Vehicle-body and fabrication plants need a floor-standing six-axis robot arm to carry welding guns, grippers and heavy pressings between stations set all round it. It is sold from a catalogue to integrators, who bolt it down and fit their own tool. Later the plant's fitters look after it, and must be able to find every axis's zero again with hand tools. A removable target at the tool flange should let them check the calibration after a collision.

The arm works two shifts in a hall with dust and weld spatter. Its controller and drives stand in a separate cabinet.

The maker is a heavy machine shop with a foundry nearby. It will not pay for permanent metal moulds at this volume, and its boring head stops at 100 mm.

| Need | Target or limit |
|---|---|
| Volume | 400 a year |
| Payload | 170 kg, centred 300 mm ahead of the tool flange and up to 200 mm off its axis |
| Reach, first axis to wrist centre | 2,650 mm |
| Turn about the upright axis | full circle, no dead sector |
| Speed | at least 90°/s on the three main axes, 110°/s on the wrist |
| Mechanical end stops, main axes | hold the loaded arm from full speed |
| Tool interface | ISO 9409-1-125-6-M10 |
| Floor area of the base with its sockets | 1,000 × 1,000 mm |
| Floor fixing | M20 bolts |
| Mass | 1,500 kg; lifted on forks of 100 × 45 mm |
| Supply | three-phase 400 V; one power and one signal plug, size 24 B |
| Air | 5 to 40 °C |

**Design reasoning**

**What the load does to each axis**

The payload weighs 170 × 9.81 = 1,668 N. With 235 mm from wrist centre to flange, it sits up to √(535² + 200²) = 571 mm from the wrist centre. That is 0.95 kN m on J4 and J5, or about 1.0 with the hand's own weight. J6 sees 1,668 × 0.2 = 334 N m.

J3 has the load 1.8 m away: 3.0 kN m, and about 4.3 with forearm and wrist. J2, with the arm right out, carries about 10.6 kN m. J2 is therefore the axis that shapes the machine.

**Getting to 2,650 mm**

J2 stands 312 mm ahead of J1 and 645 mm above the floor. The lower arm is 1,125 mm long. The wrist centre lies 1,200 mm ahead of J3 and 275 mm above it, so 1,231 mm away. J2 stops 80° forward, which gives 312 + 1,125 × sin 80° + 1,231 = 2,651 mm.

**Holding up the arm**

Leaving J2 to its motor alone would need 10,600 / (170 × 0.8) = 78 N m continuously at a 170:1 reducer. A 7.5 kW motor of the same flange as the other main motors gives 48. A counterweight that offsets 6.5 kN m on a 0.6 m lever weighs 1.1 t, which breaks the mass limit.

Springs add far less. A can behind the shoulder swings on two pins in the turret, and its rod pulls on a fork in the lower arm, 180 mm from J2. Two nested compression springs give about 111 N/mm together. At the dead centre, 12° forward, they are compressed 192 mm and pull 21.4 kN. They return 6.5 kN m with the arm right forward and 6.8 right back. J2 is left with about 6 kN m at worst, against a rated 6.35.

The springs are wound in opposite hands and seated on steps. Two M16 jack screws in the can's back take their force while the pins go in or out.

**Keeping weight and wires out of the wrist**

Motors at the wrist would be simpler to couple. But two of them, 11 kg each and 1.2 m from J3, add 260 N m to an axis with under 0.5 kN m to spare, and their leads would have to survive J4's ±360°. All three wrist motors therefore sit behind a gear case at the elbow. Spur pairs drive three concentric shafts, 55, 35 and 15 mm at their gear seats, and no wire passes the elbow.

The large reductions come last: 78:1 behind the collar, 102:1 at J5, 84:1 behind the flange. The J6 train then carries only 600 / 84 = 7 N m plus losses. The price is coupled axes, which the controller must correct.

**Torque and speed on hand**

Each reducer is a bought cycloidal unit whose main bearings are also the joint's bearings. Their ratios and screw patterns are made to order. Rated torques from J1 to J6 are 3,136, 6,350, 4,780, 1,176, 1,180 and 600 N m. Motors at 3,000 rpm give 105°/s on the main axes, 130 on J4 and J5, and 205 on J6.

J1 bears no gravity load. Its 7,840 N m peak against about 3,100 kg m² brings the stretched arm to speed in roughly 0.7 s. J2's brake holds 72 × 170 = 12.2 kN m, enough even without springs. At J5 a 6014 bearing supports the hand opposite the reducer.

**A full turn that still has a stop**

A fixed lug would cost J1 part of its circle, since the 52 mm peg under the turret alone covers 10° at its 283 mm radius. Instead the peg slides a steel dog along a rod. The dog is 38 mm off centre at ±180° and meets a lug at 43 mm, about 1° later. Beyond that a 42 × 3 mm steel tube folds: 90 kN over 52 mm absorbs 4.7 kJ. That is what the stretched arm brings from full speed with 170 kg on the flange face. With the load's centre 300 mm further out it brings about ½ × 3,100 × 1.83² = 5.2 kJ, and J1's rotor and wheel, at 310 and 75 rad/s, add roughly ½ × 0.008 × 310² + ½ × 0.07 × 75² = 0.6 kJ. Those 5.8 kJ are more than the tube takes. A folded tube is replaced.

J2 and J3 have polyurethane buffers 1° beyond their working ranges. They are only 20 mm high, too short to absorb a run at full speed.

**Leads through the turning joints**

J1's motor stands off the axis and drives a hollow reducer, so a steel pipe can guard the harness up the middle. The leads stand ±180° of twist a metre. About 1.44 m lies free between gland and turret, partly in a slack loop inside the base, so ±181° makes 126° a metre.

At J3 a bent bracket aims the sleeve 45° outward, so that it can leave along the joint's axis. The loop swings round with the forearm and is laid at R140. At J2, folded up, it tightens to about R97.

**Iron, aluminium and how they are made**

Base, turret, lower arm, elbow and wrist housings are sand-cast ductile iron. At 400 a year wooden patterns pay and dies do not, and cores give closed boxes with ribs only where loads enter. Most machined faces carry about 3 mm of stock. The forearm is A356-T6 aluminium, because its mass hangs on J2 and J3.

Seats over 100 mm in castings must be milled round, which scatters by more than a close fit allows. Large spigots of our own making get 0.1 mm of play, and reducer seats are gauged one by one. Shafts, pins and guides are turned. Spur gears are hobbed from 16MnCr5, case-hardened and ground in the bore; the mitre pairs in the wrist are bought. Brackets are laser-cut.

**Building and servicing it**

The J1 reducer, turret and base go together on a stand, since the base's screws are reached from below. The harness is drawn up and clamped before the J1 motor covers the clamps. Next come the lower arm with its reducer, then the J2 motor, then the balancer, pinned with the arm at the springs' dead centre. Elbow, forearm, shafts, wrist and hand follow.

The three gear-case wheels have 60, 54 and 48 teeth, so each motor goes in with its pinion past the wheels behind its own. Every grease room and oil bath has an inlet and an outlet.

A plain pin through both links sets each zero except J4's, which has two engraved blocks. A welded frame with a gauge block bolts to the flange for checking calibration.

**Check against the brief**

- Payload: to be tested. By estimate every axis stays within its rated torque, J2 with little to spare: J2 has about 6.0 of 6.35 kN m, J3 4.3 of 4.78, J4 and J5 1.0 of 1.18, J6 0.33 of 0.60. J2's sum must be redone with weighed links before release.
- Reach: met, 2,651 mm.
- Full circle: met, ±180°.
- Speed: nominally 105°/s on the main axes and at least 130°/s on the wrist; not shown under load. J2's 6.0 kN m at 90°/s takes 11.8 kW from a 7.5 kW motor, so the motors' torque curves have to be checked.
- End stops: missed. J1's tube takes 4.7 of about 5.8 kJ with the load 300 mm ahead of the flange, and its folding force is only calculated. On J2 and J3 the buffers catch a slow overrun, not a full-speed run. Before release J1 needs a longer tube, able to fold at least 1.2 × 5.8 kJ / 90 kN = 77 mm, with a fifth in hand for the estimated inertia and force, and proved by a crush test; its lugs move apart to suit. If the motor still drives at its 88 N m peak, it takes 42 of the 90 kN, and the fold grows to 145 mm. Also before release, J2 and J3 need folding stops in place of the buffers, with a stroke still to be worked out. J2's forward stop starts beyond the 80° that the reach needs, and its room over the turret is to be checked; the other three take their stroke out of the working range, as the balancer leaves none behind the lower arm.
- Tool interface: met, with six M10 on 125 mm and a 160 mm register.
- Floor area: met, about 865 × 850 mm over sockets and drain.
- Floor bolts: met, eight M20. A 20 kN m overturning moment puts about 11 kN on the worst.
- Mass: met. I aimed at 1,106 kg; the links add up to about 1,270.
- Forks: met, with pockets 126 × 66 mm.
- Supply: met, with two 24 B sockets.
- Air: leads are sized for 40 °C; the rest is to be tested.
- Volume: the processes suit it; the shop's hours have yet to be added up.
- Two shifts, dust and spatter: not shown; reducer life and the sleeve's cover against spatter are to be worked out.
- Zeros: met, by five pins and J4's blocks.
- Calibration check: missed. The frame still needs a fixed datum beside the robot to be read against.

Some weak spots remain. If the springs fail, J2 is above its rated torque but below its 11.9 kN m peak. The brake then has only 12.2 − 10.6 = 1.6 kN m left to stop a sinking arm, so every shift the controller must compare J2's current in the same slow move, with the gripper empty and the arm well off the dead centre, and refuse work if a spring has broken; that check isn't in the model yet, and the threshold has to be found by test. During work a lifted pressing could hide the break, so J2 still needs a stronger brake or a sensor on the springs. The J2 loop's R97 is 5.7 diameters of its thickest lead and J3's R140 is 8.2, where makers of moving leads commonly ask for about ten. Both loops need more room, or the maker's word on their life, and the first harness needs watching. Changing the J1 reducer means unbolting the robot. The calibration frame can strike the turret with the arm folded, so it comes off before work. The model below still has J1's short tube and its present lug spacing, and the buffers on J2 and J3.

design.py (build123d, millimetres) builds the pieces and their assembly, and ends with product, the parts list, where each made piece names the folder of its shop programs. Its other words: bodies: what moves as one, the first standing still; joins: how the copies of a body hold; joints: a tree, each at 0 in the pose drawn; stops: copies that meet at the end of a range; loops: pins that close a linkage; couples: gears, screws, belts and cables; followers: pushed along until they touch; springs: their two ends; cables: drawn only; order: each copy with the way it comes from, and how far; show: about six seconds of the product at work; stands: false if it is held, hung or bolted down; mounted: what a wall, door or bench holds; pushed: stays until it is moved on; yearly: how many are made in a year; spec: the ratings, loads, sizes and flows of such a product; drives: what moves each axis; tools: tool points with their payload; unit: two parts of one bought reducer or screw; tolerances: datums, sizes and fits that matter, by piece. Part 1 of 5:

FILE: design.py
"""Heavy six-axis floor arm: 170 kg payload, 2,650 mm reach, spring balancer, calibration frame on the flange."""
import math
from collections import namedtuple
from functools import cache

from build123d import *


# ---------------------------------------------------------------- kinds of feature
# "way" points out of the work toward the tool. Outlines are corners (u, v) or (u, v, radius).
Holes = namedtuple("Holes", "way points kind d depth fine", defaults=[None])  # kind: drill, tap, ream or counterbore; fine: a pitch other than the coarse one
Seat = namedtuple("Seat", "way floor d inner height lead", defaults=[0])  # a machined ring; lead > 0 chamfers the bore's mouth, < 0 the spigot's tip
Pad = namedtuple("Pad", "way level outline height")  # a machined flat
Turned = namedtuple("Turned", "start outside inside grooves edge", defaults=[(), (), 0.5])  # steps (diameter, up to z); grooves (diameter, from, to)
Spur = namedtuple("Spur", "module teeth start end")
Key = namedtuple("Key", "width height length sunk form", defaults=["A"])  # DIN 6885: form A has round ends, form B bears along its whole length
Reducer = namedtuple("Reducer", "d pilot pilot_length flange barrel carrier length bore case_circle case_angles case_screw out_circle out_angles out_screw dowel")
Motor = namedtuple("Motor", "square corner flange body brake encoder spigot spigot_length circle screw shaft shaft_length shoulder end_screw key key_at")
WAY = {"+X": Vector(1, 0, 0), "-X": Vector(-1, 0, 0), "+Y": Vector(0, 1, 0), "-Y": Vector(0, -1, 0), "+Z": Vector(0, 0, 1), "-Z": Vector(0, 0, -1)}
PITCH = {3: 0.5, 4: 0.7, 5: 0.8, 6: 1, 8: 1.25, 10: 1.5, 12: 1.75, 16: 2, 30: 2}


def evenly(count, first=0):
    return [first + k * 360 / count for k in range(count)]


def in_three_groups(count, step):
    """Screws of a reducer's carrier stand in its three posts, between the cranks."""
    return [post + (k - (count - 1) / 2) * step for post in (60, 180, 300) for k in range(count)]


def polar(radius, angle, centre=(0, 0)):
    return centre[0] + radius * math.cos(math.radians(angle)), centre[1] + radius * math.sin(math.radians(angle))


def circle_of(d, angles, centre=(0, 0)):
    return [polar(d / 2, angle, centre) for angle in angles]


def corners(u, v, radius=0, centre=(0, 0)):
    return [(centre[0] + a * u, centre[1] + b * v, radius) for a, b in ((-1, -1), (1, -1), (1, 1), (-1, 1))]


def spot(axis, level, point=(0, 0)):
    """A point of a view in space. Views: along X (y, z), along Y (x, z), along Z (x, y)."""
    u, v = point[:2]
    return {"X": (level, u, v), "Y": (u, level, v), "Z": (u, v, level)}[axis[-1]]


def holes(way, level, points, kind, d, depth):
    return Holes(way, [spot(way, level, point) for point in points], kind, d, depth)


def seat(way, level, centre, d, inner, height, lead=0):
    return Seat(way, spot(way, level, centre), d, inner, height, lead)


def sealed_bore(way, face, centre, d, cored, depth):
    """A pilot bore with a step for an O-ring at its mouth."""
    sign = 1 if way[0] == "+" else -1
    return [seat(way, face - sign * SEAL_DEPTH, centre, d + 2 * SEAL_WIDTH, cored, SEAL_DEPTH), seat(way, face - sign * depth, centre, d, cored, depth - SEAL_DEPTH, 0.5)]


def motor_pilot(way, face, centre):
    """A main motor's short spigot bears along its whole length; the O-ring lies in a groove round it."""
    sign = 1 if way[0] == "+" else -1
    middle, (width, depth) = sum(MOTOR_O_RING), MOTOR_GROOVE
    return [seat(way, face - sign * 6, centre, MAIN_MOTOR.spigot, 100, 6, 0.3), seat(way, face - sign * depth, centre, middle + width, middle - width, depth)]


def ports(way, level, points, depth):
    return holes(way, level, points, "drill", PLUG - PLUG_PITCH, depth)


def plug_threads(*features):
    """Only the mouth of a port is tapped, so its plug can't be driven through."""
    return [port._replace(kind="tap", d=PLUG, depth=PLUG_DEPTH + 2 * PLUG_PITCH, fine=PLUG_PITCH) for port in features]


def face_seal(way, face, centre, bore):
    """A step for an O-ring between two faces, inside their screws."""
    return sealed_bore(way, face, centre, bore, bore - 30, SEAL_DEPTH)[0]


def dowel_slot(way, face, at, d, depth):
    """It leaves a dowel free toward the pilot or the other dowel that locates the piece."""
    sign, half = 1 if way[0] == "+" else -1, (d + SLOT_PLAY) / 2
    return Pad(way, face - sign * depth, corners(half + SLOT_FLOAT, half, half, at), depth)


def carrier_slot(way, face, centre, r):
    return dowel_slot(way, face, polar(r.out_circle / 2, 0, centre), r.dowel, DOWEL_DEPTH + 1)


# ---------------------------------------------------------------- axes and pose
SHOULDER = (-312, 645)  # J2 from J1 and from the floor; the arm faces -x
ARM_LENGTH = 1125
RISE = 275  # J3 to the forearm's axis
FORE_LENGTH = 1200
HAND_LENGTH = 235
LEAN, DROOP, TILT, TWIST = 48, 29, 56, -12  # lower arm back from upright, forearm below level, J5, J6
ELBOW = (FORE_LENGTH, -RISE)  # J3 from the wrist centre
O = (0, 0)

# ---------------------------------------------------------------- shop sizes
DRAFT = 1.5
STOCK = 3  # on cast faces that are machined
PLAY = 0.04  # off a spigot
PILOT_PLAY = 0.1  # off a made spigot whose bore is too large for the boring head
DRIVE_PLAY = 0.03  # off the h7 spigot of a motor or reducer
HUB_PLAY = 0.02  # off a shaft under a keyed hub
RING_PLAY = 0.03  # round a ball bearing's outer ring, for retaining compound
NEEDLE_PRESS = 0.03  # off a needle bearing's seat: P7
FLOAT = 0.5  # behind the second bearing of a shaft, so that length errors load neither
BACKLASH = 0.1
CLEAR = {3: 3.4, 4: 4.5, 5: 5.5, 6: 6.6, 8: 9, 10: 11, 12: 13.5, 16: 17.5, 20: 22}
HEAD = {3: 5.5, 4: 7, 5: 8.5, 6: 10, 8: 13, 10: 16, 12: 18, 16: 24}  # ISO 4762
SOCKET = {3: 2.5, 4: 3, 5: 4, 6: 5, 8: 6, 10: 8, 12: 10, 16: 14}
COUNTERBORE = {5: 10, 6: 11, 8: 15, 10: 18, 12: 20}
CORD, SEAL_WIDTH, SEAL_DEPTH, LIP_GRIP = 2, 2.6, 1.6, 0.7
CARRIER_SEAL, PIPE_O_RING, SLEEVE_O_RING = {1: 160, 2: 216, 3: 160, 4: 95, 5: 95, 6: 70}, 95, 99  # O-ring bores
MOTOR_O_RING, MOTOR_GROOVE = (128, 3), (4, 2.3)  # bore and cord; width and depth
PLUG, PLUG_PITCH, PLUG_LENGTH, PLUG_DEPTH, PLUG_TAPER = 10, 1, 8, 5.5, 1 / 16  # DIN 906 M10x1; the ports in the castings also hold them on the mill
LAND_STOCK = 0.1  # ground off a drawn shaft where a lip seal runs
ZERO_PIN, FLANGE_ZERO_PIN = 10, 6  # a plain pin through a reamed hole in each link masters a joint; J4 has ticks

# ---------------------------------------------------------------- bought drives
KEY_10, KEY_8, KEY_6, KEY_6_SHORT, KEY_5 = Key(10, 8, 56, 5), Key(8, 7, 28, 4), Key(6, 6, 36, 3.5), Key(6, 6, 14, 3.5, "B"), Key(5, 5, 12, 3, "B")
MAIN_MOTOR = Motor(180, 30, 18, 190, 60, 45, 114.3, 3, 200, 12, 35, 79, 6, 12, KEY_10, 44)  # 5.5 kW, 35 N m, 88 at peak, 3,000 rpm at most; brake 72 N m
J2_MOTOR = MAIN_MOTOR._replace(body=230)  # 7.5 kW, 48 N m, 119 at peak, 3,000 rpm at most; brake 72 N m
WRIST_MOTOR = Motor(130, 22, 12, 130, 60, 42, 110, 5, 145, 8, 22, 55, 8, 8, KEY_6, 32)  # 1.8 kW, 11.5 N m, 29 at peak, 3,000 rpm at most; brake 20 N m
R1 = Reducer(440, 394, 20, 35, 85, 350, 105, 130, 420, evenly(16, 11.25), 12, 290, in_three_groups(4, 22), 16, 12)
R2 = Reducer(370, 328, 16, 34, 82, 290, 100, 46, 348, evenly(24, 7.5), 12, 254, in_three_groups(6, 15), 16, 12)  # its bearings take a tilting moment of 13.5 kN m
R3 = Reducer(325, 284, 16, 32, 78, 245, 95, 46, 304, evenly(20, 9), 12, 195, in_three_groups(5, 17), 16, 12)
R4 = Reducer(232, 192, 40, 17, 50, 166, 58, 76, 216, evenly(24, 7.5), 8, 134, in_three_groups(3, 26), 12, 8)
R5 = Reducer(222, 182, 12, 15, 32, 156, 42, 32, 203, evenly(16, 11.25), 8, 124, in_three_groups(3, 26), 10, 8)
R6 = Reducer(168, 138, 42, 10, 20, 120, 29, 24, 155, evenly(12, 15), 6, 100, evenly(12, 15), 8, 6)
RATIO = {1: 41, 2: 170, 3: 171, 4: 78, 5: 102, 6: 84}  # the reducers are built to the robot maker's order: ratios and screw patterns are from no catalogue
BEARINGS = {"6002": (15, 32, 9), "6802": (15, 24, 5), "6902": (15, 28, 7), "6807": (35, 47, 7), "6007": (35, 62, 14), "6011": (55, 90, 18), "6014": (70, 110, 20)}
NEEDLE = (40, 50, 20)  # NK 40/20
BALL_JOINT = (40, 53, 62, 28, 22)  # GE 40 UK-2RS, lined with PTFE fabric for a load that never reverses: bore, sphere, outside, widths of the inner and the outer ring
CIRCLIPS = {15: (14.3, 18.7, 1, 3.6), 35: (33, 40.8, 1.5, 5.6), 55: (52, 62.8, 2, 7.2)}  # DIN 471: groove, outside, thickness, height of the lugs
WASHERS = {5: (5.5, 18, 2), 8: (9, 28, 3), 12: (13.5, 44, 4)}  # ISO 7094
DOWEL_DEPTH = 12
DOWEL_POSITION = 0.02  # the zone of each hole where two dowels go into round holes
SLOT_PLAY, SLOT_FLOAT = 0.1, 1  # a dowel's room across its slot, and to either end
DOWELS = {12: 2 * DOWEL_DEPTH, 10: 20, 8: 2 * DOWEL_DEPTH, 6: 2 * DOWEL_DEPTH}  # ISO 2338: length
CLAMP_SIZE, CLAMP_SCREWS, CLAMP_RECESS = (85, 30, 30), [(-30, 0), (30, 0)], 9  # half of a DIN 3015-2 clamp for 42 mm: length, width, height

# ---------------------------------------------------------------- base
BASE_PLATE = [(-375, -352, 25), (-312, -415, 25), (312, -415, 25), (375, -352, 25), (375, 352, 25), (312, 415, 25), (-312, 415, 25), (-375, 352, 25)]
PLATE_TOP, BASE_DECK, J1_FACE = 35, 215, 294
BASE_CONE = [(0, 25), (372, 25), (322, BASE_DECK, 16), (253, BASE_DECK, 12), (250, J1_FACE, 4), (0, J1_FACE)]
CONE_BLEND = [(350, PLATE_TOP - 6), (392, PLATE_TOP - 6), (392, PLATE_TOP - 1), (369, PLATE_TOP, 14), (363, PLATE_TOP + 20), (350, PLATE_TOP + 20)]
POCKET_FOOT = [(-326, 170), (326, 170), (212, 418, 14), (-212, 418, 14)]
POCKET_TOP = [(-242, 162), (242, 162), (128, 410, 14), (-128, 410, 14)]
FORK_TUNNEL = (321, 150, 63, 33)  # y, z, half width, half height
TUNNEL_VAULT = [(-174, 260, 16), (174, 260, 16), (108, 398, 16), (-108, 398, 16)], 128, 204  # cores the roof out between the lips that the forks bear on
BASE_WALL = 11
BASE_ROOM = [(0, -20), (360, -20), (357, 40), (314, BASE_DECK - BASE_WALL, 8), (245, BASE_DECK - BASE_WALL, 8), (243, 171, 12), (172, 166), (166, 157), (124, 157), (116, 167, 6), (82, 167, 4), (74, 159), (42, 159), (42, 200), (0, 200)]
# Ribs carry the reducer's seat out to the wall at each foot, and to both fork tunnels: outline and angles
BASE_RIBS = [([(176, 180), (176, 125), (340, 20), (385, 20), (385, BASE_DECK), (240, BASE_DECK)], (31, 149, 211, 329)),
             ([(176, 180), (176, 125), (262, 110), (300, 110), (300, BASE_DECK), (240, BASE_DECK)], (60, 120, 240, 300))]
BASE_RIB_WIDTH, BASE_HOOP = 10, [(176, 180), (177, 124, 3), (186, 124, 3), (187, 180)]
BASE_WELL = [(0, 182), (66, 182), (67, 192), (171, 192), (172, 197), (186, 197), (192, 186), (231, 186, 8), (232, 202), (239, 218), (240, J1_FACE + 30), (0, J1_FACE + 30)]
WELL_FLOOR, WELL_UNDERSIDE = J1_FACE - R1.length, 160
FLOOR_BOLTS, GUIDE_SLEEVE = [(346, 277), (274, 381)], (315, 335)
FEET = corners(306, 326)
THROAT_FACE, BOX_MIDDLE = 380, 128
THROAT_PAD = (325, -185)
BOX_WIDTH, BOX_HEIGHT, BOX_DEPTH, BOX_SHEET = 440, 176, 75, 2
GLAND_SHEET, PILLAR_LENGTH, PILLAR_STUD = 3, 75, 12
BOX_ROOM = PILLAR_LENGTH + BOX_SHEET
BOX_BACK = THROAT_FACE + GLAND_SHEET + BOX_ROOM
GLAND_PLATE, GASKET_STRIP = corners(BOX_WIDTH / 2 + 2, BOX_HEIGHT / 2 + 2, 4), (10, 3)  # the box's rim squeezes the strip by a third
GLAND_AT, GLAND_THREAD, GLAND_HEXAGON, BONDING_SCREW = (0, 28), 75, 82, (202, 0)
RATING_PLATE, RATING_PLATE_AT = (66, 74, 0.5), (420, 164)
BOX_PILLARS = corners(200, 62)
SOCKETS, SOCKET_CUTOUT, SOCKET_SCREWS = [(-95, 35), (-95, -35)], (112, 35), corners(65, 16)  # size 24 B bulkhead housings
SOCKET_FLANGE, SOCKET_GASKET, SOCKET_LIFT = corners(70, 22.5, 4), 1.5, 1.2  # the gasket free and squeezed
SOCKET_FACE = SOCKET_LIFT + 4
BONDED_SEALS, BONDED_SEAL, BONDED_LIP = {4: (4.5, 7), 6: (6.7, 10)}, 1, 1.25  # under the head of each screw that passes through the box
EARTH_STUD, EARTH_ENDS, EARTH_WASHER, EARTH_NUT, EARTH_LUG, LUG_REACH = (20, -55), (-16, 19), 0.7, 5.2, 1, 22
LUG_SEAT = BOX_SHEET + BONDED_SEAL + EARTH_NUT
BOARD_SIZE, BOARD_AT, BOARD_HOLES, BOARD_LIFT = (110, 80, 1.6), (110, 0), corners(49, 34), 10
BOARD_PLUG, BOARD_CELLS, HOLDER_PEGS = (-42, 7.5), [(-8, 15), (-8, -15)], [(2.75, 6), (49.23, -6)]  # two AA holders
PIPE = Turned(WELL_FLOOR - 11, [(140 - PILOT_PLAY, WELL_FLOOR - 3), (90, 398)], [(80, 398)], edge=1.5)
PIPE_SCREWS = circle_of(116, evenly(4, 45))
J1_DRAIN, DRAIN_OUTLET = (0, 59, WELL_UNDERSIDE - 1), (0, 416, 65)  # a hose leads the spent grease from under the reducer to the far wall
PIPE_HOLES = [holes("-Z", PIPE.start, PIPE_SCREWS + [J1_DRAIN], "drill", CLEAR[6], 11)]
PIPE_SEAL = (90, 110, 12)
PIPE_TOP, LINER_BORE = PIPE.outside[-1][1], 74  # a plastic bush with a round lip lines the pipe's mouth
# J1's stop: a peg under the turret slides a dog along a rod against either of two lugs, so that the axis keeps its whole turn.
PEG_AT, PEG_D, PEG_END = (-283, 0), 52, 275
STOP_AXIS, STOP_BORE, DOG_PLAY, DOG_TRAVEL = (288, 246), 35, 0.08, 43
DOG_WIDTH, DOG_LENGTH, DOG_FLOOR, DOG_TOP, HORN_THICK, HORN_TOP = 50, 50, 216, 272, 24, 296
CRUSH_D, CRUSH_WALL, CRUSH_LENGTH, CRUSH_NEST = 42, 3, 79, 4
CRUSH_SEAT = DOG_LENGTH / 2 - CRUSH_NEST
STOP_INSIDE, STOP_LUG_THICK = CRUSH_SEAT + CRUSH_LENGTH + DOG_TRAVEL, 28
STOP_OUTSIDE, STOP_SCREW = STOP_INSIDE + STOP_LUG_THICK, STOP_INSIDE + STOP_LUG_THICK / 2
STOP_FRAME = [(200, -130), (256, -STOP_OUTSIDE, 20), (334, -STOP_OUTSIDE, 12), (334, STOP_OUTSIDE, 12), (256, STOP_OUTSIDE, 20), (200, 130)]  # it ties the lugs to each other and to the well
STOP_TROUGH = [(200, -105), (250, STOCK - STOP_INSIDE, 10), (322, STOCK - STOP_INSIDE, 6), (322, STOP_INSIDE - STOCK, 6), (250, STOP_INSIDE - STOCK, 10), (200, 105)]
STOP_ROD = Turned(-STOP_SCREW, [(STOP_BORE - DOG_PLAY, STOP_OUTSIDE)], edge=1)
STOP_ROD_HOLES = [holes("-Y", -STOP_BORE / 2, [(0, STOP_SCREW)], "tap", 8, 18), holes("+Z", STOP_OUTSIDE, [O], "tap", 6, 7)]  # its locking screw, and a thread to draw it by
DOG_TRACK = [*[Pad("+Z", DOG_FLOOR, corners(32, 10, 10, (STOP_AXIS[0], side * (STOP_INSIDE - 10))), DOG_TOP - DOG_FLOOR + 1) for side in (-1, 1)],
             Pad("+Z", DOG_FLOOR, corners(28, STOP_INSIDE - 10, 10, (STOP_AXIS[0], 0)), STOCK)]
DOG_SEATS = [*[seat(way, side * CRUSH_SEAT, STOP_AXIS, CRUSH_D + 0.1, 0, CRUSH_NEST, 0.5) for way, side in (("+Y", 1), ("-Y", -1))],
             seat("+Y", -CRUSH_SEAT - 1, STOP_AXIS, STOP_BORE, 0, 2 * CRUSH_SEAT + 1, 0.3)]
J1_ZERO = (0, 286)  # the holes in the turret's skirt and in a post on the base line up at J1's zero
BASE_SEATS = [
    *[Pad("-Z", 0, corners(58, 76, 50, centre), STOCK) for centre in FEET],
    seat("-Z", WELL_UNDERSIDE, O, 346, 236, STOCK),
    seat("+Z", WELL_FLOOR, O, R1.carrier, 130, 8, 1),
    face_seal("+Z", WELL_FLOOR, O, CARRIER_SEAL[1]),
    seat("+Z", PIPE.start, O, 140, 80, 11 - SEAL_DEPTH, 1),
    face_seal("+Z", PIPE.start, O, PIPE_O_RING),
]
J1_SLOT = carrier_slot("+Z", WELL_FLOOR, O, R1)
BASE_DRAINS = holes("+Z", 186, circle_of(414, evenly(8, 22.5)), "drill", 8.5, 26)
BASE_HOLES = [
    BASE_DRAINS,
    holes("+Z", PLATE_TOP, [c for bolt in FLOOR_BOLTS for c in corners(*bolt)], "drill", CLEAR[20], PLATE_TOP + 1),  # eight M20 floor bolts
    holes("+Z", PLATE_TOP, corners(*GUIDE_SLEEVE), "drill", 32, PLATE_TOP + 1),
    holes("+Z", WELL_FLOOR, circle_of(R1.out_circle, R1.out_angles), "drill", CLEAR[16], 30),
    holes("+Z", PIPE.start, PIPE_SCREWS, "tap", 6, 10),
    holes("+X", THROAT_FACE, [(y, z + BOX_MIDDLE) for y, z, *_ in BOX_PILLARS + [BONDING_SCREW]], "tap", 6, 14),
    Holes("-Z", [J1_DRAIN], "tap", PLUG, 23),
    Holes("+Y", [DRAIN_OUTLET], "tap", PLUG, 16),
    holes("+Y", STOP_OUTSIDE, [STOP_AXIS], "drill", STOP_BORE, STOP_OUTSIDE - STOP_ROD.start),
    holes("+Z", DOG_TOP, [(STOP_AXIS[0], STOP_SCREW)], "drill", CLEAR[8], 12),
    holes("+Z", DOG_TOP, [J1_ZERO], "ream", ZERO_PIN, 16),
]

# ---------------------------------------------------------------- balancer, about its pivot, z toward the rod pin
PIVOT, BALANCER_Y = (368, 678), -215
ROD_PIN = (178, -29)  # on the lower arm
PIN_PLACE = polar(math.hypot(*ROD_PIN), math.degrees(math.atan2(ROD_PIN[1], ROD_PIN[0])) - LEAN, SHOULDER)
PIN_REACH = math.dist(PIN_PLACE, PIVOT)
CAN_MOUTH, CAN_FRONT, CAN_BACK, CAN_BOSS = 355, 380, -222, 168
CAN_THROAT = 141  # the radius that the mouth and the pivot bosses leave the springs
CAN_OUTSIDE = [(0, CAN_BACK - 4), (62, CAN_BACK - 2), (66, CAN_BACK + 2), (155, CAN_BACK + 5, 22), (155, 318, 6), (168, 324, 3), (168, CAN_MOUTH + 2), (0, CAN_MOUTH + 6)]
CAN_ROOM = [(0, CAN_BACK - 42), (35, CAN_BACK - 40), (35, -207), (148, -205, 16), (148, 300), (CAN_THROAT, 320), (CAN_THROAT, CAN_MOUTH + 40), (0, CAN_MOUTH + 44)]
CAN_SPIGOT, CAN_SCREWS, CAP_SCREWS = 288, circle_of(312, evenly(8, 22.5)), circle_of(98, evenly(4, 45))
JOINT_MIDDLE = CAN_BOSS - BALL_JOINT[4] / 2
# With the arm at the springs' dead centre, two screws are run in against the spring plate and take the load off the pins
JACK_SCREWS, JACK_BOSS, JACK_TIP, JACK_LENGTH = circle_of(200, (45, 225)), -190, -178, 80
CAN_SEATS = [
    seat("+Z", CAN_MOUTH, O, 342, 276, STOCK),
    seat("+Z", CAN_MOUTH - 7, O, CAN_SPIGOT, 276, 7, 1),
    seat("-Z", CAN_BACK, O, 136, 64, STOCK + 1),
    *[seat("-Z", CAN_BACK, at, 44, 0, STOCK) for at in JACK_SCREWS],
    *[seat(way, side * CAN_BOSS, O, 96, 0, STOCK + 1) for way, side in (("+Y", 1), ("-Y", -1))],
    *[seat(way, side * (CAN_BOSS - BALL_JOINT[4]), O, BALL_JOINT[2] - NEEDLE_PRESS, 0, BALL_JOINT[4], 0.5) for way, side in (("+Y", 1), ("-Y", -1))],
    *[seat(way, side * (CAN_THROAT - 1), O, 54, 0, CAN_BOSS - BALL_JOINT[4] - CAN_THROAT + 1) for way, side in (("+Y", 1), ("-Y", -1))],
]
CAN_LUG = (45, -162)  # off the middle, so that it clears the lower arm
CAN_VENTS = holes("-Z", CAN_BACK + 2, circle_of(190, evenly(4)), "drill", 8.5, 18)
CAN_HOLES = [CAN_VENTS, holes("+Z", CAN_MOUTH, CAN_SCREWS, "tap", 10, 20), holes("-Z", CAN_BACK, CAP_SCREWS, "tap", 6, 18), holes("-Z", CAN_BACK, JACK_SCREWS, "tap", 16, JACK_TIP - CAN_BACK),
             holes("+Y", CAN_LUG[0] + 12, [(163, CAN_LUG[1])], "drill", 12, 25)]
LID_D, LID_SPIGOT = 336, 5
SPRING_SEAT = CAN_MOUTH - LID_SPIGOT
GUIDE_BORE, GUIDE_SCREWS = 72, circle_of(91, evenly(4, 45))
LID_HOLES = [holes("+Z", CAN_FRONT, CAN_SCREWS, "drill", CLEAR[10], 31), holes("+Z", CAN_FRONT, CAN_SCREWS, "counterbore", COUNTERBORE[10], 11), holes("+Z", CAN_FRONT, GUIDE_SCREWS, "tap", 6, 33)]
ROD_D, ROD_THREAD = 50, 30
GUIDE_FACE, BUSH_END, WIPER = CAN_FRONT + 22, CAN_FRONT + 4, (ROD_D, 60, 7)  # a ring of grease lies between the bush and the wiper
ROD_GUIDE = Turned(CAN_FRONT - 70, [(GUIDE_BORE - PLAY, CAN_FRONT), (110, GUIDE_FACE)], [(60, BUSH_END), (54, GUIDE_FACE - WIPER[2]), (WIPER[1], GUIDE_FACE)], edge=1)
GUIDE_HOLES = [holes("+Z", GUIDE_FACE, GUIDE_SCREWS, "drill", CLEAR[6], 23), holes("+Z", GUIDE_FACE, GUIDE_SCREWS, "counterbore", COUNTERBORE[6], 7)]
GUIDE_GREASE = [holes("+X", 55, [(0, BUSH_END + 6)], "tap", PLUG, PLUG), holes("+X", 55, [(0, BUSH_END + 6)], "drill", 5, 30)]
ROD_BUSH = Turned(ROD_GUIDE.start, [(60.1, BUSH_END)], [(ROD_D, BUSH_END)], edge=1)  # pressing it in takes half of the rod's play
EYE_RADIUS, EYE_WIDTH, EYE_SHANK = 42, 52, 84
EYE_OUTLINE = [(-EYE_RADIUS, EYE_RADIUS, EYE_RADIUS), (-EYE_RADIUS, -25, 40), (-28, -EYE_SHANK, 3), (28, -EYE_SHANK, 3), (EYE_RADIUS, -25, 40), (EYE_RADIUS, EYE_RADIUS, EYE_RADIUS)]
SNAP_RING = (46.6, 51.2, 1.5)  # for a 50 mm bore: inside, groove, thickness
EYE_SEAL = (*NEEDLE[:2], 4)
EYE_SEATS = [seat(way, -side * (EYE_WIDTH / 2 + 1), O, NEEDLE[1] - NEEDLE_PRESS, 0, EYE_WIDTH + 1, 0.5) for way, side in (("+Y", 1), ("-Y", -1))]
EYE_GROOVES = [seat("+Y", level, O, SNAP_RING[1], 0, 1.8) for level in (NEEDLE[2], -NEEDLE[2] - 1.8)]
EYE_HOLES = [holes("-Z", -EYE_SHANK, [O], "tap", ROD_THREAD, 40)]
ROD_SHOULDER = -645  # from the rod pin
ROD = Turned(ROD_SHOULDER - 56, [(ROD_THREAD, ROD_SHOULDER), (ROD_D - 0.14, -EYE_SHANK), (ROD_THREAD, -EYE_SHANK + 36)], (), [(27, ROD_SHOULDER - 22, ROD_SHOULDER - 17), (27, -EYE_SHANK, -EYE_SHANK + 5)], 1.5)
SPRINGS = {"Outer spring": (30, 274, 8, 705), "Inner spring": (23, 204, 11, 705)}  # wire, outside, active coils, free length
SPRING_HAND = {"Outer spring": "right", "Inner spring": "left"}
SPRING_NEST = 6  # each ground end sits so deep on a step that centres it
SPRING_TOP = {name: SPRING_SEAT + n * SPRING_NEST for n, name in enumerate(SPRINGS, 1)}
SPRING_FITTED = SPRING_SEAT + 2 * SPRING_NEST - (PIN_REACH + ROD_SHOULDER - 6)
LID_NESTS = [seat("-Z", SPRING_TOP[name], O, outside + 2, 130, SPRING_NEST) for name, (_, outside, _, _) in SPRINGS.items()]
SPRING_PLATE = Turned(ROD_SHOULDER - 28, [(266, ROD_SHOULDER - 6 - SPRING_NEST), (212, ROD_SHOULDER - 6), (156, ROD_SHOULDER)], [(30.5, ROD_SHOULDER)], edge=1)
CAP_D, CAP_SHEET = 120, 4
CHEEK_INSIDE, CHEEK_OUTSIDE, CHEEK_FACE = 173, 207, 214  # from the balancer's middle
TRUNNION_SEAT = 56
TRUNNION = Turned(JOINT_MIDDLE - BALL_JOINT[3] / 2, [(BALL_JOINT[0] - HUB_PLAY, JOINT_MIDDLE + BALL_JOINT[3] / 2 + FLOAT), (TRUNNION_SEAT - PLAY, CHEEK_FACE), (92, CHEEK_FACE + 12)], edge=1)
TRUNNION_SCREWS = circle_of(74, evenly(4, 45))
TRUNNION_HOLES = [holes("+Z", CHEEK_FACE + 12, TRUNNION_SCREWS, "drill", CLEAR[6], 13), holes("+Z", CHEEK_FACE + 12, TRUNNION_SCREWS, "counterbore", COUNTERBORE[6], 6)]
PIN_SEAT = -325
PIN = Turned(-180, [(NEEDLE[0] - PLAY, 0), (74, 12)], edge=1)
PIN_SCREWS = circle_of(57, evenly(4, 45))
PIN_HOLES = [holes("+Z", 12, PIN_SCREWS, "drill", CLEAR[6], 13), holes("+Z", 12, PIN_SCREWS, "counterbore", COUNTERBORE[6], 6)]
PIN_GREASE = [holes("+Z", 12, [O], "tap", PLUG, PLUG + 2), holes("+Z", 12, [O], "drill", 8.5, 84), holes("+Z", -72, [O], "drill", 5, 40),
              holes("+X", NEEDLE[0] / 2, [(0, PIN_SEAT - BALANCER_Y)], "drill", 3, 19)]  # opens between the two bearings, on the unloaded side that faces the can

# ---------------------------------------------------------------- turret
J1_WHEEL_TEETH, J1_PINION_TEETH = Spur(2.5, 103, 338, 362), Spur(2.5, 25, 51, 80)
J1_MOTOR_ANGLE, J1_MOTOR_FACE = 60, 415
J1_MOTOR_AT = polar(J1_WHEEL_TEETH.module * (J1_WHEEL_TEETH.teeth + J1_PINION_TEETH.teeth) / 2, J1_MOTOR_ANGLE)
DECK_UNDER, DECK_TOP = 370, 392
TURRET_DISC = [(0, J1_FACE - STOCK), (226, J1_FACE - STOCK), (228, 314, 6), (292, 314, 5), (293, 300), (305, 300), (304, 322, 6), (216, 328, 16), (214, DECK_UNDER + 5), (0, DECK_UNDER + 5)]
TURRET_DECK = [(-185, -404, 20), (235, -404, 20), (262, 20, 60), (200, 262, 70), (-30, 262, 120), (-430, 180, 30), (-442, 14, 40), (-442, -82, 14), (-420, -168, 40), (-330, -172, 200), (-200, -205, 40)]
DECK_TONGUE = [(-526, -16, 14), (-526, -74, 14), (-400, -86, 14), (-400, 30, 14)]  # it holds the front harness clamp below the sweep of the lower arm
TONGUE_TOP = DECK_UNDER + 2  # the clamp's seat lies clear of the mould's joint
NEAR_CHEEK = [(-205, 384, 16), (292, 384, 120), (512, 722, 68), (372, 765, 68), (30, 578, 160), (-70, 420, 70), (-205, 420, 16)]
FAR_CHEEK = [(70, 384), *NEAR_CHEEK[1:4], (170, 640, 160)]
CHEEK_RECESS = [(286, 420, 70), (400, 594, 14), (312, 620, 60), (290, 688, 14)]
NEAR_RECESS, FAR_RECESS, RECESS_DEPTH = [(-36, 420, 6), *CHEEK_RECESS, (45, 557, 130)], [(110, 420, 6), *CHEEK_RECESS, (189, 624, 130)], 20
CHEEK_PADS, CHEEK_PAD_SIZE = [(68, 503), (268, 508)], (42, 15)
CRADLE_RIBS, CRADLE_RIB_WIDTH = (-85, 45, 185), 22  # under the deck, from the J1 ring out to the near cheek
CRADLE_RIB = [(-60, DECK_UNDER + 4), (-402, DECK_UNDER + 4), (-402, DECK_UNDER - 6), (-320, 300, 40), (-60, 300)]
SADDLE = [(215, DECK_UNDER), (283, DECK_UNDER, 120), (440, 614), (426, 623), (276, DECK_TOP, 100), (215, DECK_TOP)]  # ties the cheeks together under the can
SADDLE_GAP = corners(CHEEK_INSIDE - 4, 200, CHEEK_INSIDE - 10, (BALANCER_Y, 700))
# J2's carrier stands on the turret and its case turns with the lower arm, so that both rings of screws are driven from the open side
J2_FACE, J2_MOTOR_FACE, DRUM_RADIUS = -84, 130, 193
J2_OUT = J2_FACE + R2.length
FLOOR = 28  # under the heads of the carrier screws
DRUM = [(0, -14), (DRUM_RADIUS, -14, 3), (DRUM_RADIUS, 176, 6), (182, 176, 4), (179, J2_OUT + FLOOR - 2, 10), (146, J2_OUT + FLOOR - 2), (141, J2_OUT + FLOOR + STOCK), (113, J2_OUT + FLOOR + STOCK),
        (112, J2_MOTOR_FACE + STOCK), (0, J2_MOTOR_FACE + STOCK)]
DRUM_ROOM = [(0, -30), (182, -30), (180, J2_OUT + 4, 8), (160, J2_OUT + 4), (156, J2_OUT - 8), (142, J2_OUT - 8), (141, J2_OUT - STOCK), (101, J2_OUT - STOCK), (101, 100, 6), (86, 100), (74, 114), (54, 114), (54, 150), (0, 150)]
PEDESTAL, PEDESTAL_Y = [(-425, DECK_TOP - 6), (-85, DECK_TOP - 6), (-128, 660), (-470, 560)], (24, 166)
PEDESTAL_POCKET = [(-408, DECK_TOP + 6, 10), (-102, DECK_TOP + 6, 10), (-140, 640), (-452, 560)]
PEDESTAL_WINDOW = corners(45, 22, 21, (-200, 432))  # for its core
GUSSET = [(-140, DECK_TOP - 6), (-50, DECK_TOP - 6), (-50, 410), (-140, 700)]
DRUM_LUG, DRUM_LUG_Y = [(-347, 826), (-277, 826), (-295, 882, 6), (-329, 882, 6)], (72, 96)
J2_ZERO_RADIUS = 220  # the holes in this lug and in the arm's line up with the arm 32 degrees back
J2_STOP_RADIUS, J2_STOP_Y, J2_LUG = 238, 40, (115, 129)  # the lug's two faces, as angles on the lower arm
J2_STOP_WIDTH = 60
J2_RANGE, OVERRUN = (-60, 80), 1
J2_STOP_ANGLES = (J2_LUG[1] + J2_RANGE[1] + OVERRUN, J2_LUG[0] + J2_RANGE[0] - OVERRUN)
BUFFER_D, BUFFER_HEIGHT, BUFFER_STUD, STUD_LENGTH = 50, 20, 10, 28
CLAMP_OFFSET, CLAMP_PLATE_SCREWS, FRONT_PLATE, FRONT_PLATE_TURN = 58, [(-16, 0), (16, 0)], (-478, -46), -20
# J1 twists the harness between the gland and two clamps on the pedestal: one for the arm's leads, one for those of the J1 and J2 motors
DECK_CLAMP, BRANCH_CLAMP, BRANCH_SEAT, BRANCH_TURN = (-127, 474), (76, 512), -97, -54
DECK_RIB, DECK_RIB_X = [(-225, DECK_TOP - 4), (205, DECK_TOP - 4), (160, 466), (56, 466), (28, 442, 5), (-100, 442, 60)], (-111, -66)  # carries the pedestal across the gear room
PEG = [(0, PEG_END), (PEG_D / 2, PEG_END, 2), (PEG_D / 2, 304, 8), (34, 312, 2), (34, 320, 4), (20, 334, 10), (20, DECK_UNDER + 4), (0, DECK_UNDER + 4)]  # it flares into the skirt
BUTTRESSES, BUTTRESS_WIDTH = [(20, -292), (76, -278), (132, -252)], 26  # ribs under the pedestal: y, and x of the foot
TURRET_SEATS = [
    seat("-Z", J1_FACE, O, 460, 380, STOCK),
    *sealed_bore("-Z", J1_FACE, O, R1.pilot, 380, R1.pilot_length + 2),
    seat("+Z", J1_MOTOR_FACE, J1_MOTOR_AT, 248, 100, STOCK),
    *motor_pilot("+Z", J1_MOTOR_FACE, J1_MOTOR_AT),
    seat("+Z", DECK_TOP - PIPE_SEAL[2], O, PIPE_SEAL[1], 90, PIPE_SEAL[2], 1),
    seat("-Y", J2_OUT, SHOULDER, R2.carrier, 190, 8, 1),
    face_seal("-Y", J2_OUT, SHOULDER, CARRIER_SEAL[2]),
    seat("+Y", J2_OUT + FLOOR, SHOULDER, 296, 228, STOCK),
    seat("+Y", J2_MOTOR_FACE, SHOULDER, 250, 100, STOCK),
    *motor_pilot("+Y", J2_MOTOR_FACE, SHOULDER),
    *[feature for way, side in (("-Y", -1), ("+Y", 1)) for feature in (
        seat(way, BALANCER_Y + side * CHEEK_FACE, PIVOT, 116, 0, STOCK),
        seat(way, BALANCER_Y + side * (CHEEK_INSIDE - 1), PIVOT, TRUNNION_SEAT, 0, CHEEK_FACE - CHEEK_INSIDE + 1, 0.5))],
]
J2_SLOT = carrier_slot("-Y", J2_OUT, SHOULDER, R2)
MAIN_MOTOR_SCREWS, J1_MOTOR_SCREWS = evenly(4, 45), evenly(4, J1_MOTOR_ANGLE - 45)
TURRET_TOOLING = holes("+Z", 325, circle_of(564, (12, 28, 80, 102)), "drill", 8.5, 27)  # they hold the casting on the mill
J1_PORTS = ports("+Z", DECK_TOP, circle_of(330, (215, 300)), 26)
J2_PORTS = ports("+Y", J2_MOTOR_FACE, circle_of(198, (90, 270), SHOULDER), 34)
DRUM_DRAINS = holes("+Y", J2_OUT + FLOOR - 2, circle_of(329, evenly(4), SHOULDER), "drill", 8.5, 24)
TURRET_HOLES = [
    TURRET_TOOLING, J1_PORTS, J2_PORTS, DRUM_DRAINS, *plug_threads(J1_PORTS, J2_PORTS),
    holes("-Z", J1_FACE, circle_of(R1.case_circle, R1.case_angles), "tap", 12, 19),
    holes("+Z", J1_MOTOR_FACE, circle_of(MAIN_MOTOR.circle, J1_MOTOR_SCREWS, J1_MOTOR_AT), "tap", 12, 21),
    holes("-Y", J2_OUT, circle_of(R2.out_circle, R2.out_angles, SHOULDER), "drill", CLEAR[16], FLOOR + 1),
    holes("+Y", J2_MOTOR_FACE, circle_of(MAIN_MOTOR.circle, MAIN_MOTOR_SCREWS, SHOULDER), "tap", 12, 21),
    holes("-Y", DRUM_LUG_Y[0], [polar(J2_ZERO_RADIUS, 90, SHOULDER)], "ream", ZERO_PIN, 26),
    holes("+Z", 330, [J1_ZERO], "ream", ZERO_PIN, 32),
    holes("-Y", PEDESTAL_Y[0], [(DECK_CLAMP[0], DECK_CLAMP[1] + u) for u, _ in CLAMP_SCREWS], "tap", 10, 12),
    holes("+X", BRANCH_SEAT, [polar(u, BRANCH_TURN, BRANCH_CLAMP) for u, _ in CLAMP_SCREWS], "tap", 10, 12),
    holes("+Z", TONGUE_TOP, [polar(u, FRONT_PLATE_TURN, FRONT_PLATE) for u, _ in CLAMP_PLATE_SCREWS], "tap", 8, 25),
    holes("-Y", BALANCER_Y - CHEEK_OUTSIDE - 7, [(x + dx, z) for x, z in CHEEK_PADS for dx in (-26, 26)], "tap", 8, 14),
    *[holes(way, BALANCER_Y + side * CHEEK_FACE, [(PIVOT[0] + u, PIVOT[1] + v) for u, v in TRUNNION_SCREWS], "tap", 6, 14) for way, side in (("-Y", -1), ("+Y", 1))],
]

# ---------------------------------------------------------------- lower arm: J2 at the origin, J3 up z, +x to the rear
ARM_FAR, ARM_NEAR, ARM_WALL = -128, -337, 11
ARM_TOP = (0, ARM_LENGTH)
ARM_FRONT = [(-126, 1090), (-103, 880, 14), (-133, 815, 14), (-100, 600, 1300), (-134, 300, 900), (-245, 16, 26)]
ARM_REAR = [(126, 110, 130), (130, 470, 2000), (126, 900, 2000), (134, 1090)]
ARM_OUTLINE = [*ARM_FRONT, (5, 26, 230), (177, -115, 59), (275, -9, 59), *ARM_REAR]
ARM_SLOPE = [(ARM_NEAR - 10, 850), (ARM_NEAR, 900, 300), (-318, 995, 300), (-228, 1310), (-400, 1310), (-400, 850)]  # cut off the near face
ARM_FLARE = [(ARM_FAR, 0), (-30, 0), (-30, 150), (-100, 330, 500), (ARM_FAR, 540)]
ARM_ROOM = [(-66, 1064), (-102, 980, 30), (-89, 862, 60), (-112, 790, 40), (-89, 600, 1300), (-122, 300, 900), (-182, 90, 60), (-174, -146), (112, -146), (118, 470, 2000), (116, 980, 30), (66, 1064)]
ARM_ROOM_DEPTH = [(-300, -150), (ARM_FAR, -150), (ARM_FAR, 120), (-48, 150), (-111, 330, 500), (-138, 540, 500), (-138, 1070), (-286, 1070), (-307, 995), (-327, 900, 200), (-327, 150, 60), (-300, 70, 60)]
HORN_ROOM = [(-222, 36, 8), (-150, 36), (-110, 280), (-126, 280)], -144, -320

HORN_BLEND = [(-240, ARM_FAR - 1), (-206, -104, 40), (-196, -20), (135, -20), (135, ARM_FAR - 1)]  # seen along the arm: it leads the front wall into the hub
FORK_BOSS, FORK_CHEEKS, FORK_SIDES = 72, (-185, -245), (-160, -300)
FORK_GAP = [(60, -170), (320, -170), (320, 220), (128, 220), (128, -30, 12), (60, -30)]  # the rear wall runs down between the cheeks, in front of the eye
HUB_RADIUS, HUB_FACE, HUB_BACK = 203, -132, -18
J3_FACE = -70
J3_OUT = J3_FACE - R3.length
HUB = [(0, HUB_FACE), (HUB_RADIUS + 1, HUB_FACE, 9), (HUB_RADIUS - 2, HUB_BACK, 3), (0, HUB_BACK)]
HUB_ROOM = [(0, 0), (191, 0), (189, J2_FACE + STOCK), (161, J2_FACE + STOCK), (160, -116, 10), (40, -116), (30, -106), (0, -106)]
STOP_LUG = [polar(208, J2_LUG[0]), (*polar(266, J2_LUG[0]), 6), (*polar(266, J2_LUG[1]), 6), polar(208, J2_LUG[1])]
STOP_LUG_FOOT = [polar(165, J2_LUG[0] - 14), (*polar(250, J2_LUG[0] - 10), 6), (*polar(250, J2_LUG[1] + 6), 6), polar(165, J2_LUG[1] + 14)]  # on the hub's thick ring
CUP = [(0, ARM_FAR), (157, ARM_FAR), (140, ARM_NEAR), (0, ARM_NEAR)]
CUP_BACK = [(0, ARM_FAR + 5), (146, ARM_FAR + 5), (145, J3_OUT + 8), (120, J3_OUT + 8), (119, J3_OUT + STOCK), (74, J3_OUT + STOCK), (68, J3_OUT - 4), (0, J3_OUT - 4)]
CUP_BOSS = -218
CUP_ROOM = [(0, CUP_BOSS), (45, CUP_BOSS), (47, J3_OUT - FLOOR + 2, 4), (72, J3_OUT - FLOOR + 2), (78, J3_OUT - FLOOR - STOCK), (122, J3_OUT - FLOOR - STOCK, 5), (128, -350), (0, -350)]
ARM_PADS, ARM_PAD_SIZE = [(-6, 300), (6, 832)], (70, 21)
J3_RANGE = (-95, 80)  # from square to the lower arm; + folds
STRIKER, STRIKER_Y = [(-100, 870), (-109, 876, 2), (-133, 822, 2), (-124, 817)], (-140, -204)  # the buffer of J3's folded end lands on it
# The buffer of its open end lands on a wedge on the far face: outlines along and across the radius on which they meet
WEDGE_FOOT, WEDGE_TOP, WEDGE_END = [(166, 1.5, 3), (231, 1.5, 3), (231, -36, 6), (158, -58, 6)], [(176, 0, 3), (228, 0, 3), (228, -12, 6), (176, -18, 6)], -78
WEDGE_BACKING = [(0, ARM_FAR), (46, ARM_FAR), (20, -156, 10), (0, -156)], polar(165, 259, ARM_TOP)  # inside, it ties the wall under the wedge to the cup
SCOOP_AT, SCOOP_ANGLE, SCOOP_RADIUS = (225, 243), 80.5, 176  # room for the balancer with the arm back on its buffer
J3_ZERO_RADIUS, J3_ZERO, J3_ZERO_FACE = 190, 65, -104  # the holes in the arm and in the elbow's web line up with J3 folded so far
ARM_ZERO = polar(J3_ZERO_RADIUS, 180 + J3_ZERO, ARM_TOP)
ARM_SEATS = [
    seat("+Y", J2_FACE, O, R2.d + 4, 310, STOCK), *sealed_bore("+Y", J2_FACE, O, R2.pilot, 310, R2.pilot_length + 2),
    seat("+Y", J3_OUT, ARM_TOP, R3.carrier, 130, 8, 1), face_seal("+Y", J3_OUT, ARM_TOP, CARRIER_SEAL[3]),
    seat("-Y", J3_OUT - FLOOR, ARM_TOP, 220, 140, STOCK), seat("-Y", PIN_SEAT, ROD_PIN, 78, 0, PIN_SEAT - ARM_NEAR),
]
J3_SLOT = carrier_slot("+Y", J3_OUT, ARM_TOP, R3)
ARM_PORTS = [ports("-Y", HUB_FACE, circle_of(280, (215, 270, 305)), 20), ports("-Y", J3_OUT - FLOOR + 2, circle_of(120, (30, 90, 150), ARM_TOP), 26)]
ARM_EARTH = holes("-Y", HUB_FACE, [(58, -72)], "tap", 6, 10.5)
EARTH_SEAT = ARM_EARTH._replace(kind="counterbore", d=16, depth=0.5)  # it is left bare
ARM_HOLES = [
    *ARM_PORTS, ARM_EARTH, EARTH_SEAT, *plug_threads(*ARM_PORTS),
    holes("+Y", J2_FACE, circle_of(R2.case_circle, R2.case_angles), "tap", 12, 22),
    holes("+Y", J3_OUT, circle_of(R3.out_circle, R3.out_angles, ARM_TOP), "drill", CLEAR[16], FLOOR + STOCK + 1),
    holes("+Y", J2_STOP_Y + BUFFER_D / 2, [polar(J2_ZERO_RADIUS, sum(J2_LUG) / 2)], "ream", ZERO_PIN, 16),
    holes("+Y", J3_ZERO_FACE, [ARM_ZERO], "ream", ZERO_PIN, 16),
    holes("-Y", PIN_SEAT, [ROD_PIN], "ream", NEEDLE[0], 2 - PIN.start),
    holes("-Y", PIN_SEAT, [(ROD_PIN[0] + u, ROD_PIN[1] + v) for u, v in PIN_SCREWS], "tap", 6, 14),
    holes("-Y", ARM_NEAR - 8, [(x + dx, z) for x, z in ARM_PADS for dx in (-17, 17)], "tap", 8, 10),
    holes("-Y", HUB_FACE, CLAMP_PLATE_SCREWS, "tap", 8, 16),
    holes("-Y", CUP_BOSS, [(u, ARM_LENGTH) for u, _ in CLAMP_PLATE_SCREWS], "tap", 8, 16),
]

# ---------------------------------------------------------------- elbow housing: wrist centre at the origin, +x back along the forearm
WRIST_MODULE, WHEEL_WIDTH, WRIST_CENTRES = 2, 20, 94
WHEEL_TEETH = {4: 60, 5: 54, 6: 48}  # stepped, so that each pinion slides in past the wheels behind its own
PINION_TEETH = {axis: 2 * WRIST_CENTRES // WRIST_MODULE - teeth for axis, teeth in WHEEL_TEETH.items()}
WHEEL_AT = {4: 872, 5: 902, 6: 931}
MOTOR_ANGLE = {4: -60, 5: 43, 6: 137}
MOTOR_AT = {axis: polar(WRIST_CENTRES, angle) for axis, angle in MOTOR_ANGLE.items()}
ROOT_FACE, CASE_SHOULDER, CASE_BACK, WRIST_MOTOR_FACE, CASE_TOP = 830, 866, 958, 978, 148
ROOT_SPIGOT, ROOT_SPIGOT_LENGTH, ROOT_FLANGE = 130, 10, 20
ROOT_SCREWS, ROOT_DOWEL = circle_of(204, evenly(16, 11.25)), circle_of(170, [270])
CASE_OUTLINE = [(-138, 144, 18), (-138, 0, 30), (-120, -22, 30), (-120, -240, 16), (40, -200, 60), (138, -150, 40), (138, 144, 18)]
CASE_NOSE = [(-118, 128, 30), (-120, 0, 30), (-116, -22, 30), (-100, -135, 30), (30, -132, 60), (122, -100, 40), (122, 128, 30)]
CASE_ROOM = [(-126, 124, 14), (-126, 6, 20), (-108, -18, 30), (-108, -222, 12), (36, -187, 50), (126, -142, 30), (126, 124, 14)]
MOTOR_PLATE = [(-138, 150, 16), (-138, -6, 18), (-84, -68, 20), (-22, -95, 10), (-22, -152, 26), (122, -152, 14), (138, -120, 30), (138, 144, 18),
               (46, 144, 20), (32, 150, 6), (-24, 150, 6), (-38, 144, 20), (-84, 144, 20), (-98, 150, 6)]
PLATE_SCREWS = [(-100, 136), (0, 136), (100, 136), (127, -16), (126, -112), (-34, -76), (-100, -28)]
PLATE_DOWELS = [(126, -64), (-72, -58)]
ELBOW_RING, ELBOW_WEB_BACK, J3_MOTOR_FACE = 175, -24, 40
ELBOW_WEB = [(945, -106), (945, -228), (1100, -412), (1200, -300), (1200, -106)]
ELBOW_RIB = [(945, -166), (945, -198), (1150, -376), (1200, -300), (1200, -166)]
ELBOW_HAUNCHES = [(1095, -106, -130), (1020, -200, -228)]  # how far along the web, top, bottom: they lead its edges into the case's near wall
CASE_RIB = [(-66, -104, 12), (-20, -104, 12), (-20, -160), (26, -166), (26, -250), (-66, -250)]  # carries the web on inside the gear case; the sump beside it is open to the gears
ELBOW_POCKET = [(975, -182, 8), (1100, -182, 8), (1062, -272, 8)]
ELBOW_DRUM = [(0, J3_FACE - STOCK), (ELBOW_RING, J3_FACE - STOCK), (ELBOW_RING - 1, ELBOW_WEB_BACK, 8), (121, ELBOW_WEB_BACK, 5), (119, J3_MOTOR_FACE + STOCK), (0, J3_MOTOR_FACE + STOCK)]
ELBOW_DRUM_ROOM = [(0, -90), (139, -90), (139, -42, 5), (102, -40, 8), (86, 8, 8), (54, 18), (54, 60), (0, 60)]
J3_STOP_RADIUS, J3_STOP_ANGLE = 302, 165
OPEN_STOP_RADIUS, OPEN_STOP_Y = 205, -99  # a lug on the ring holds the buffer of J3's open end beside the reducer
OPEN_LUG_ROOT = [(180, BUFFER_HEIGHT), (230, BUFFER_HEIGHT), (230, 52, 6), (165, 80, 4)]  # from J3
OPEN_LUG_TIP = [(182, BUFFER_HEIGHT), (228, BUFFER_HEIGHT), (228, 51, 6), (182, 66, 4)]
OPEN_LUG_FOOT, OPEN_LUG_HEEL = [(166, -34), (232, 17, 6), (232, 54, 6), (130, 104)], [(160, -20), (184, 17, 6), (184, 50, 6), (130, 94)]  # on the ring's near and far face
CASE_CLAMP, CASE_PLATE_SCREWS = (858, 184), [(888, 112), (924, 112)]
CASE_PAD, CASE_PAD_FACE = (912, 14), -144
ELBOW_SEATS = [
    seat("-Y", J3_FACE, ELBOW, 356, 270, STOCK),
    *sealed_bore("-Y", J3_FACE, ELBOW, R3.pilot, 270, R3.pilot_length + 2),
    seat("+Y", J3_MOTOR_FACE, ELBOW, 246, 100, STOCK),
    *motor_pilot("+Y", J3_MOTOR_FACE, ELBOW),
    seat("-X", ROOT_FACE, O, 240, 74, STOCK),
    *sealed_bore("-X", ROOT_FACE, O, ROOT_SPIGOT, 74, ROOT_SPIGOT_LENGTH + FLOAT),
    Pad("+X", CASE_BACK, [(-146, 152, 12), (-146, -10, 12), (-88, -74, 12), (-23, -101, 2), (-23, -158, 10), (146, -158, 12), (146, 152, 12)], STOCK),
]
J3_PORTS = ports("+Y", ELBOW_WEB_BACK, circle_of(264, (30, 90, 225, 280, 335), ELBOW), 24)
CASE_BOSSES, CASE_BOSS_FACE = circle_of(266, (-50, 43, 137)), ROOT_FACE - 10
CASE_PORTS = ports("-X", CASE_BOSS_FACE, CASE_BOSSES, 46)
SUMP_PORT = ports("+X", CASE_BACK - 4, [(-92, -184)], 20)
ELBOW_HOLES = [
    J3_PORTS, CASE_PORTS, SUMP_PORT, *plug_threads(J3_PORTS, CASE_PORTS, SUMP_PORT),
    holes("-Y", J3_FACE, circle_of(R3.case_circle, R3.case_angles, ELBOW), "tap", 12, 22),
    holes("+Y", ELBOW_WEB_BACK - 8, [polar(J3_ZERO_RADIUS, 180, ELBOW)], "ream", ZERO_PIN, 36),
    holes("-Y", CASE_PAD_FACE, [(CASE_PAD[0] + dx, CASE_PAD[1]) for dx in (-22, 22)], "tap", 8, 10),
    holes("+Y", J3_MOTOR_FACE, circle_of(MAIN_MOTOR.circle, MAIN_MOTOR_SCREWS, ELBOW), "tap", 12, 21),
    holes("-X", ROOT_FACE, ROOT_SCREWS, "tap", 10, 20),
    holes("-X", ROOT_FACE, ROOT_DOWEL, "ream", 8, DOWEL_DEPTH),
    holes("+X", CASE_BACK, PLATE_SCREWS, "tap", 6, 14),
    holes("+X", CASE_BACK, PLATE_DOWELS, "ream", 8, DOWEL_DEPTH),
    holes("+Z", CASE_TOP, [(x, side * y) for x, y in CASE_PLATE_SCREWS for side in (-1, 1)], "tap", 8, 14),
]
PLATE_SEATS = [feature for at in MOTOR_AT.values() for feature in sealed_bore("+X", WRIST_MOTOR_FACE, at, WRIST_MOTOR.spigot, 0, WRIST_MOTOR_FACE - CASE_BACK)]
PLATE_SLOT = dowel_slot("+X", WRIST_MOTOR_FACE, PLATE_DOWELS[1], 8, 20.2)
LIFTING_HOLE = holes("+Z", MOTOR_PLATE[0][1], [((CASE_BACK + WRIST_MOTOR_FACE) / 2, -114)], "tap", 8, 14)
PLATE_HOLES = [
    LIFTING_HOLE,
    holes("+X", WRIST_MOTOR_FACE, PLATE_SCREWS, "drill", CLEAR[6], 21),
    holes("+X", WRIST_MOTOR_FACE, PLATE_SCREWS, "counterbore", COUNTERBORE[6], 7),
    holes("+X", WRIST_MOTOR_FACE, PLATE_DOWELS[:1], "ream", 8, 21),
    holes("+X", WRIST_MOTOR_FACE, [p for at in MOTOR_AT.values() for p in circle_of(WRIST_MOTOR.circle, evenly(4, 45), at)], "tap", 8, 15),
]


def tip(module, teeth):
    return module * (teeth + 2)


# gears and shafts, along z
WHEEL_TIP, PINION_TIP = ({axis: tip(WRIST_MODULE, count) for axis, count in teeth.items()} for teeth in (WHEEL_TEETH, PINION_TEETH))
SHAFT_D = {4: 55, 5: 35, 6: 15}
SHAFT_END = {4: 897, 5: 927, 6: 955}
WHEEL_KEY = {4: (KEY_8, 863), 5: (KEY_6_SHORT, 910), 6: (KEY_5, 940)}
ROOT_END = ROOT_FACE + ROOT_SPIGOT_LENGTH
WHEEL_SPUR = {axis: Spur(WRIST_MODULE, WHEEL_TEETH[axis], at, at + WHEEL_WIDTH) for axis, at in WHEEL_AT.items()}
WHEEL_BLANK = {axis: Turned(start, [(nose, start + 1), (hub, WHEEL_AT[axis]), (WHEEL_TIP[axis], WHEEL_SPUR[axis].end)], [(SHAFT_D[axis], WHEEL_SPUR[axis].end)], edge=0.3)
               for axis, start, nose, hub in ((4, ROOT_END, 65, 74), (5, SHAFT_END[4], 38.5, 52), (6, SHAFT_END[5], 17.8, 32))}
PINION_SPUR = {axis: Spur(WRIST_MODULE, PINION_TEETH[axis], WRIST_MOTOR_FACE - at - WHEEL_WIDTH - 1, WRIST_MOTOR_FACE - at + 1) for axis, at in WHEEL_AT.items()}
PINION_FLOOR = WRIST_MOTOR.shaft_length + 1
PINION_BLANK = {axis: Turned(WRIST_MOTOR.shoulder, [(44, PINION_SPUR[axis].start), (PINION_TIP[axis], PINION_SPUR[axis].end)], [(WRIST_MOTOR.shaft, PINION_FLOOR), (32, PINION_SPUR[axis].end)], edge=0.3) for axis in (4, 5)}
PINION_BLANK[6] = Turned(WRIST_MOTOR.shoulder, [(44, PINION_SPUR[6].start), (PINION_TIP[6], PINION_SPUR[6].end), (40, PINION_FLOOR)], [(WRIST_MOTOR.shaft, PINION_FLOOR)], edge=0.3)
J1_PINION = Turned(MAIN_MOTOR.shoulder, [(52, J1_PINION_TEETH.start), (tip(*J1_PINION_TEETH[:2]), J1_PINION_TEETH.end)], [(MAIN_MOTOR.shaft, J1_PINION_TEETH.end)], edge=0.3)
J1_WHEEL_WEB, J1_WHEEL_BORE, J1_WHEEL_SCREWS = 350, 104, circle_of(126, evenly(6))
J1_WHEEL = Turned(J1_WHEEL_TEETH.start, [(tip(*J1_WHEEL_TEETH[:2]), J1_WHEEL_TEETH.end)], [(J1_WHEEL_BORE, J1_WHEEL_WEB), (222, J1_WHEEL_TEETH.end)], edge=0.3)
J1_WHEEL_HOLES = [holes("+Z", J1_WHEEL_WEB, J1_WHEEL_SCREWS, "drill", CLEAR[8], 13)]
SMALL_MITRE, LARGE_MITRE = (2, 20, 9, 16, 30, 15, 10), (3, 24, 13, 29, 48, 20, 15)  # module, teeth, face, front and back from the apex, bore, recess radius
TUBE_MITRE = (3, 24, 13, 38, 62, 35, 24)  # its recess lets the circlip spread over the shaft
MITRE_BOW = 1.2  # degrees by which the middle of a curved tooth leads its ends
J5_NOSE, J6_STEADY = 33, 113  # two bearings, so far apart, hold the J6 shaft against its overhung mitre gear
CLIP_GROOVE = {axis: (CIRCLIPS[d][0], WHEEL_SPUR[axis].end, WHEEL_SPUR[axis].end + CIRCLIPS[d][2] + 0.1) for axis, d in SHAFT_D.items()}
# The gear case and the wrist are oil baths. A lip seal ahead of each shaft's rear bearing parts them: its sizes, and where its open side lies
OIL_SEALS = {4: ((60, 85, 8), ROOT_END - 19), 5: ((38, 47, 7), SHAFT_END[4] - 8), 6: ((18, 24, 4), SHAFT_END[5] - 6)}
SEAL_FLOOR = {axis: level - sizes[2] for axis, (sizes, level) in OIL_SEALS.items()}
SEAL_LAND = {axis: (sizes[0] - LAND_STOCK, SEAL_FLOOR[axis] - 2, level + 1) for axis, (sizes, level) in OIL_SEALS.items()}
NECK_SEAL, NECK_SEAL_AT = (38, 55, 7), TUBE_MITRE[4] + 16  # behind the J5 shaft's front bearing it keeps the wrist's oil from the J4 reducer's grease
NECK_SEAL_FLOOR = NECK_SEAL_AT + NECK_SEAL[2]
NECK_SEAL_LAND = (NECK_SEAL[0] - LAND_STOCK, NECK_SEAL_AT - 2, NECK_SEAL_FLOOR + 2)
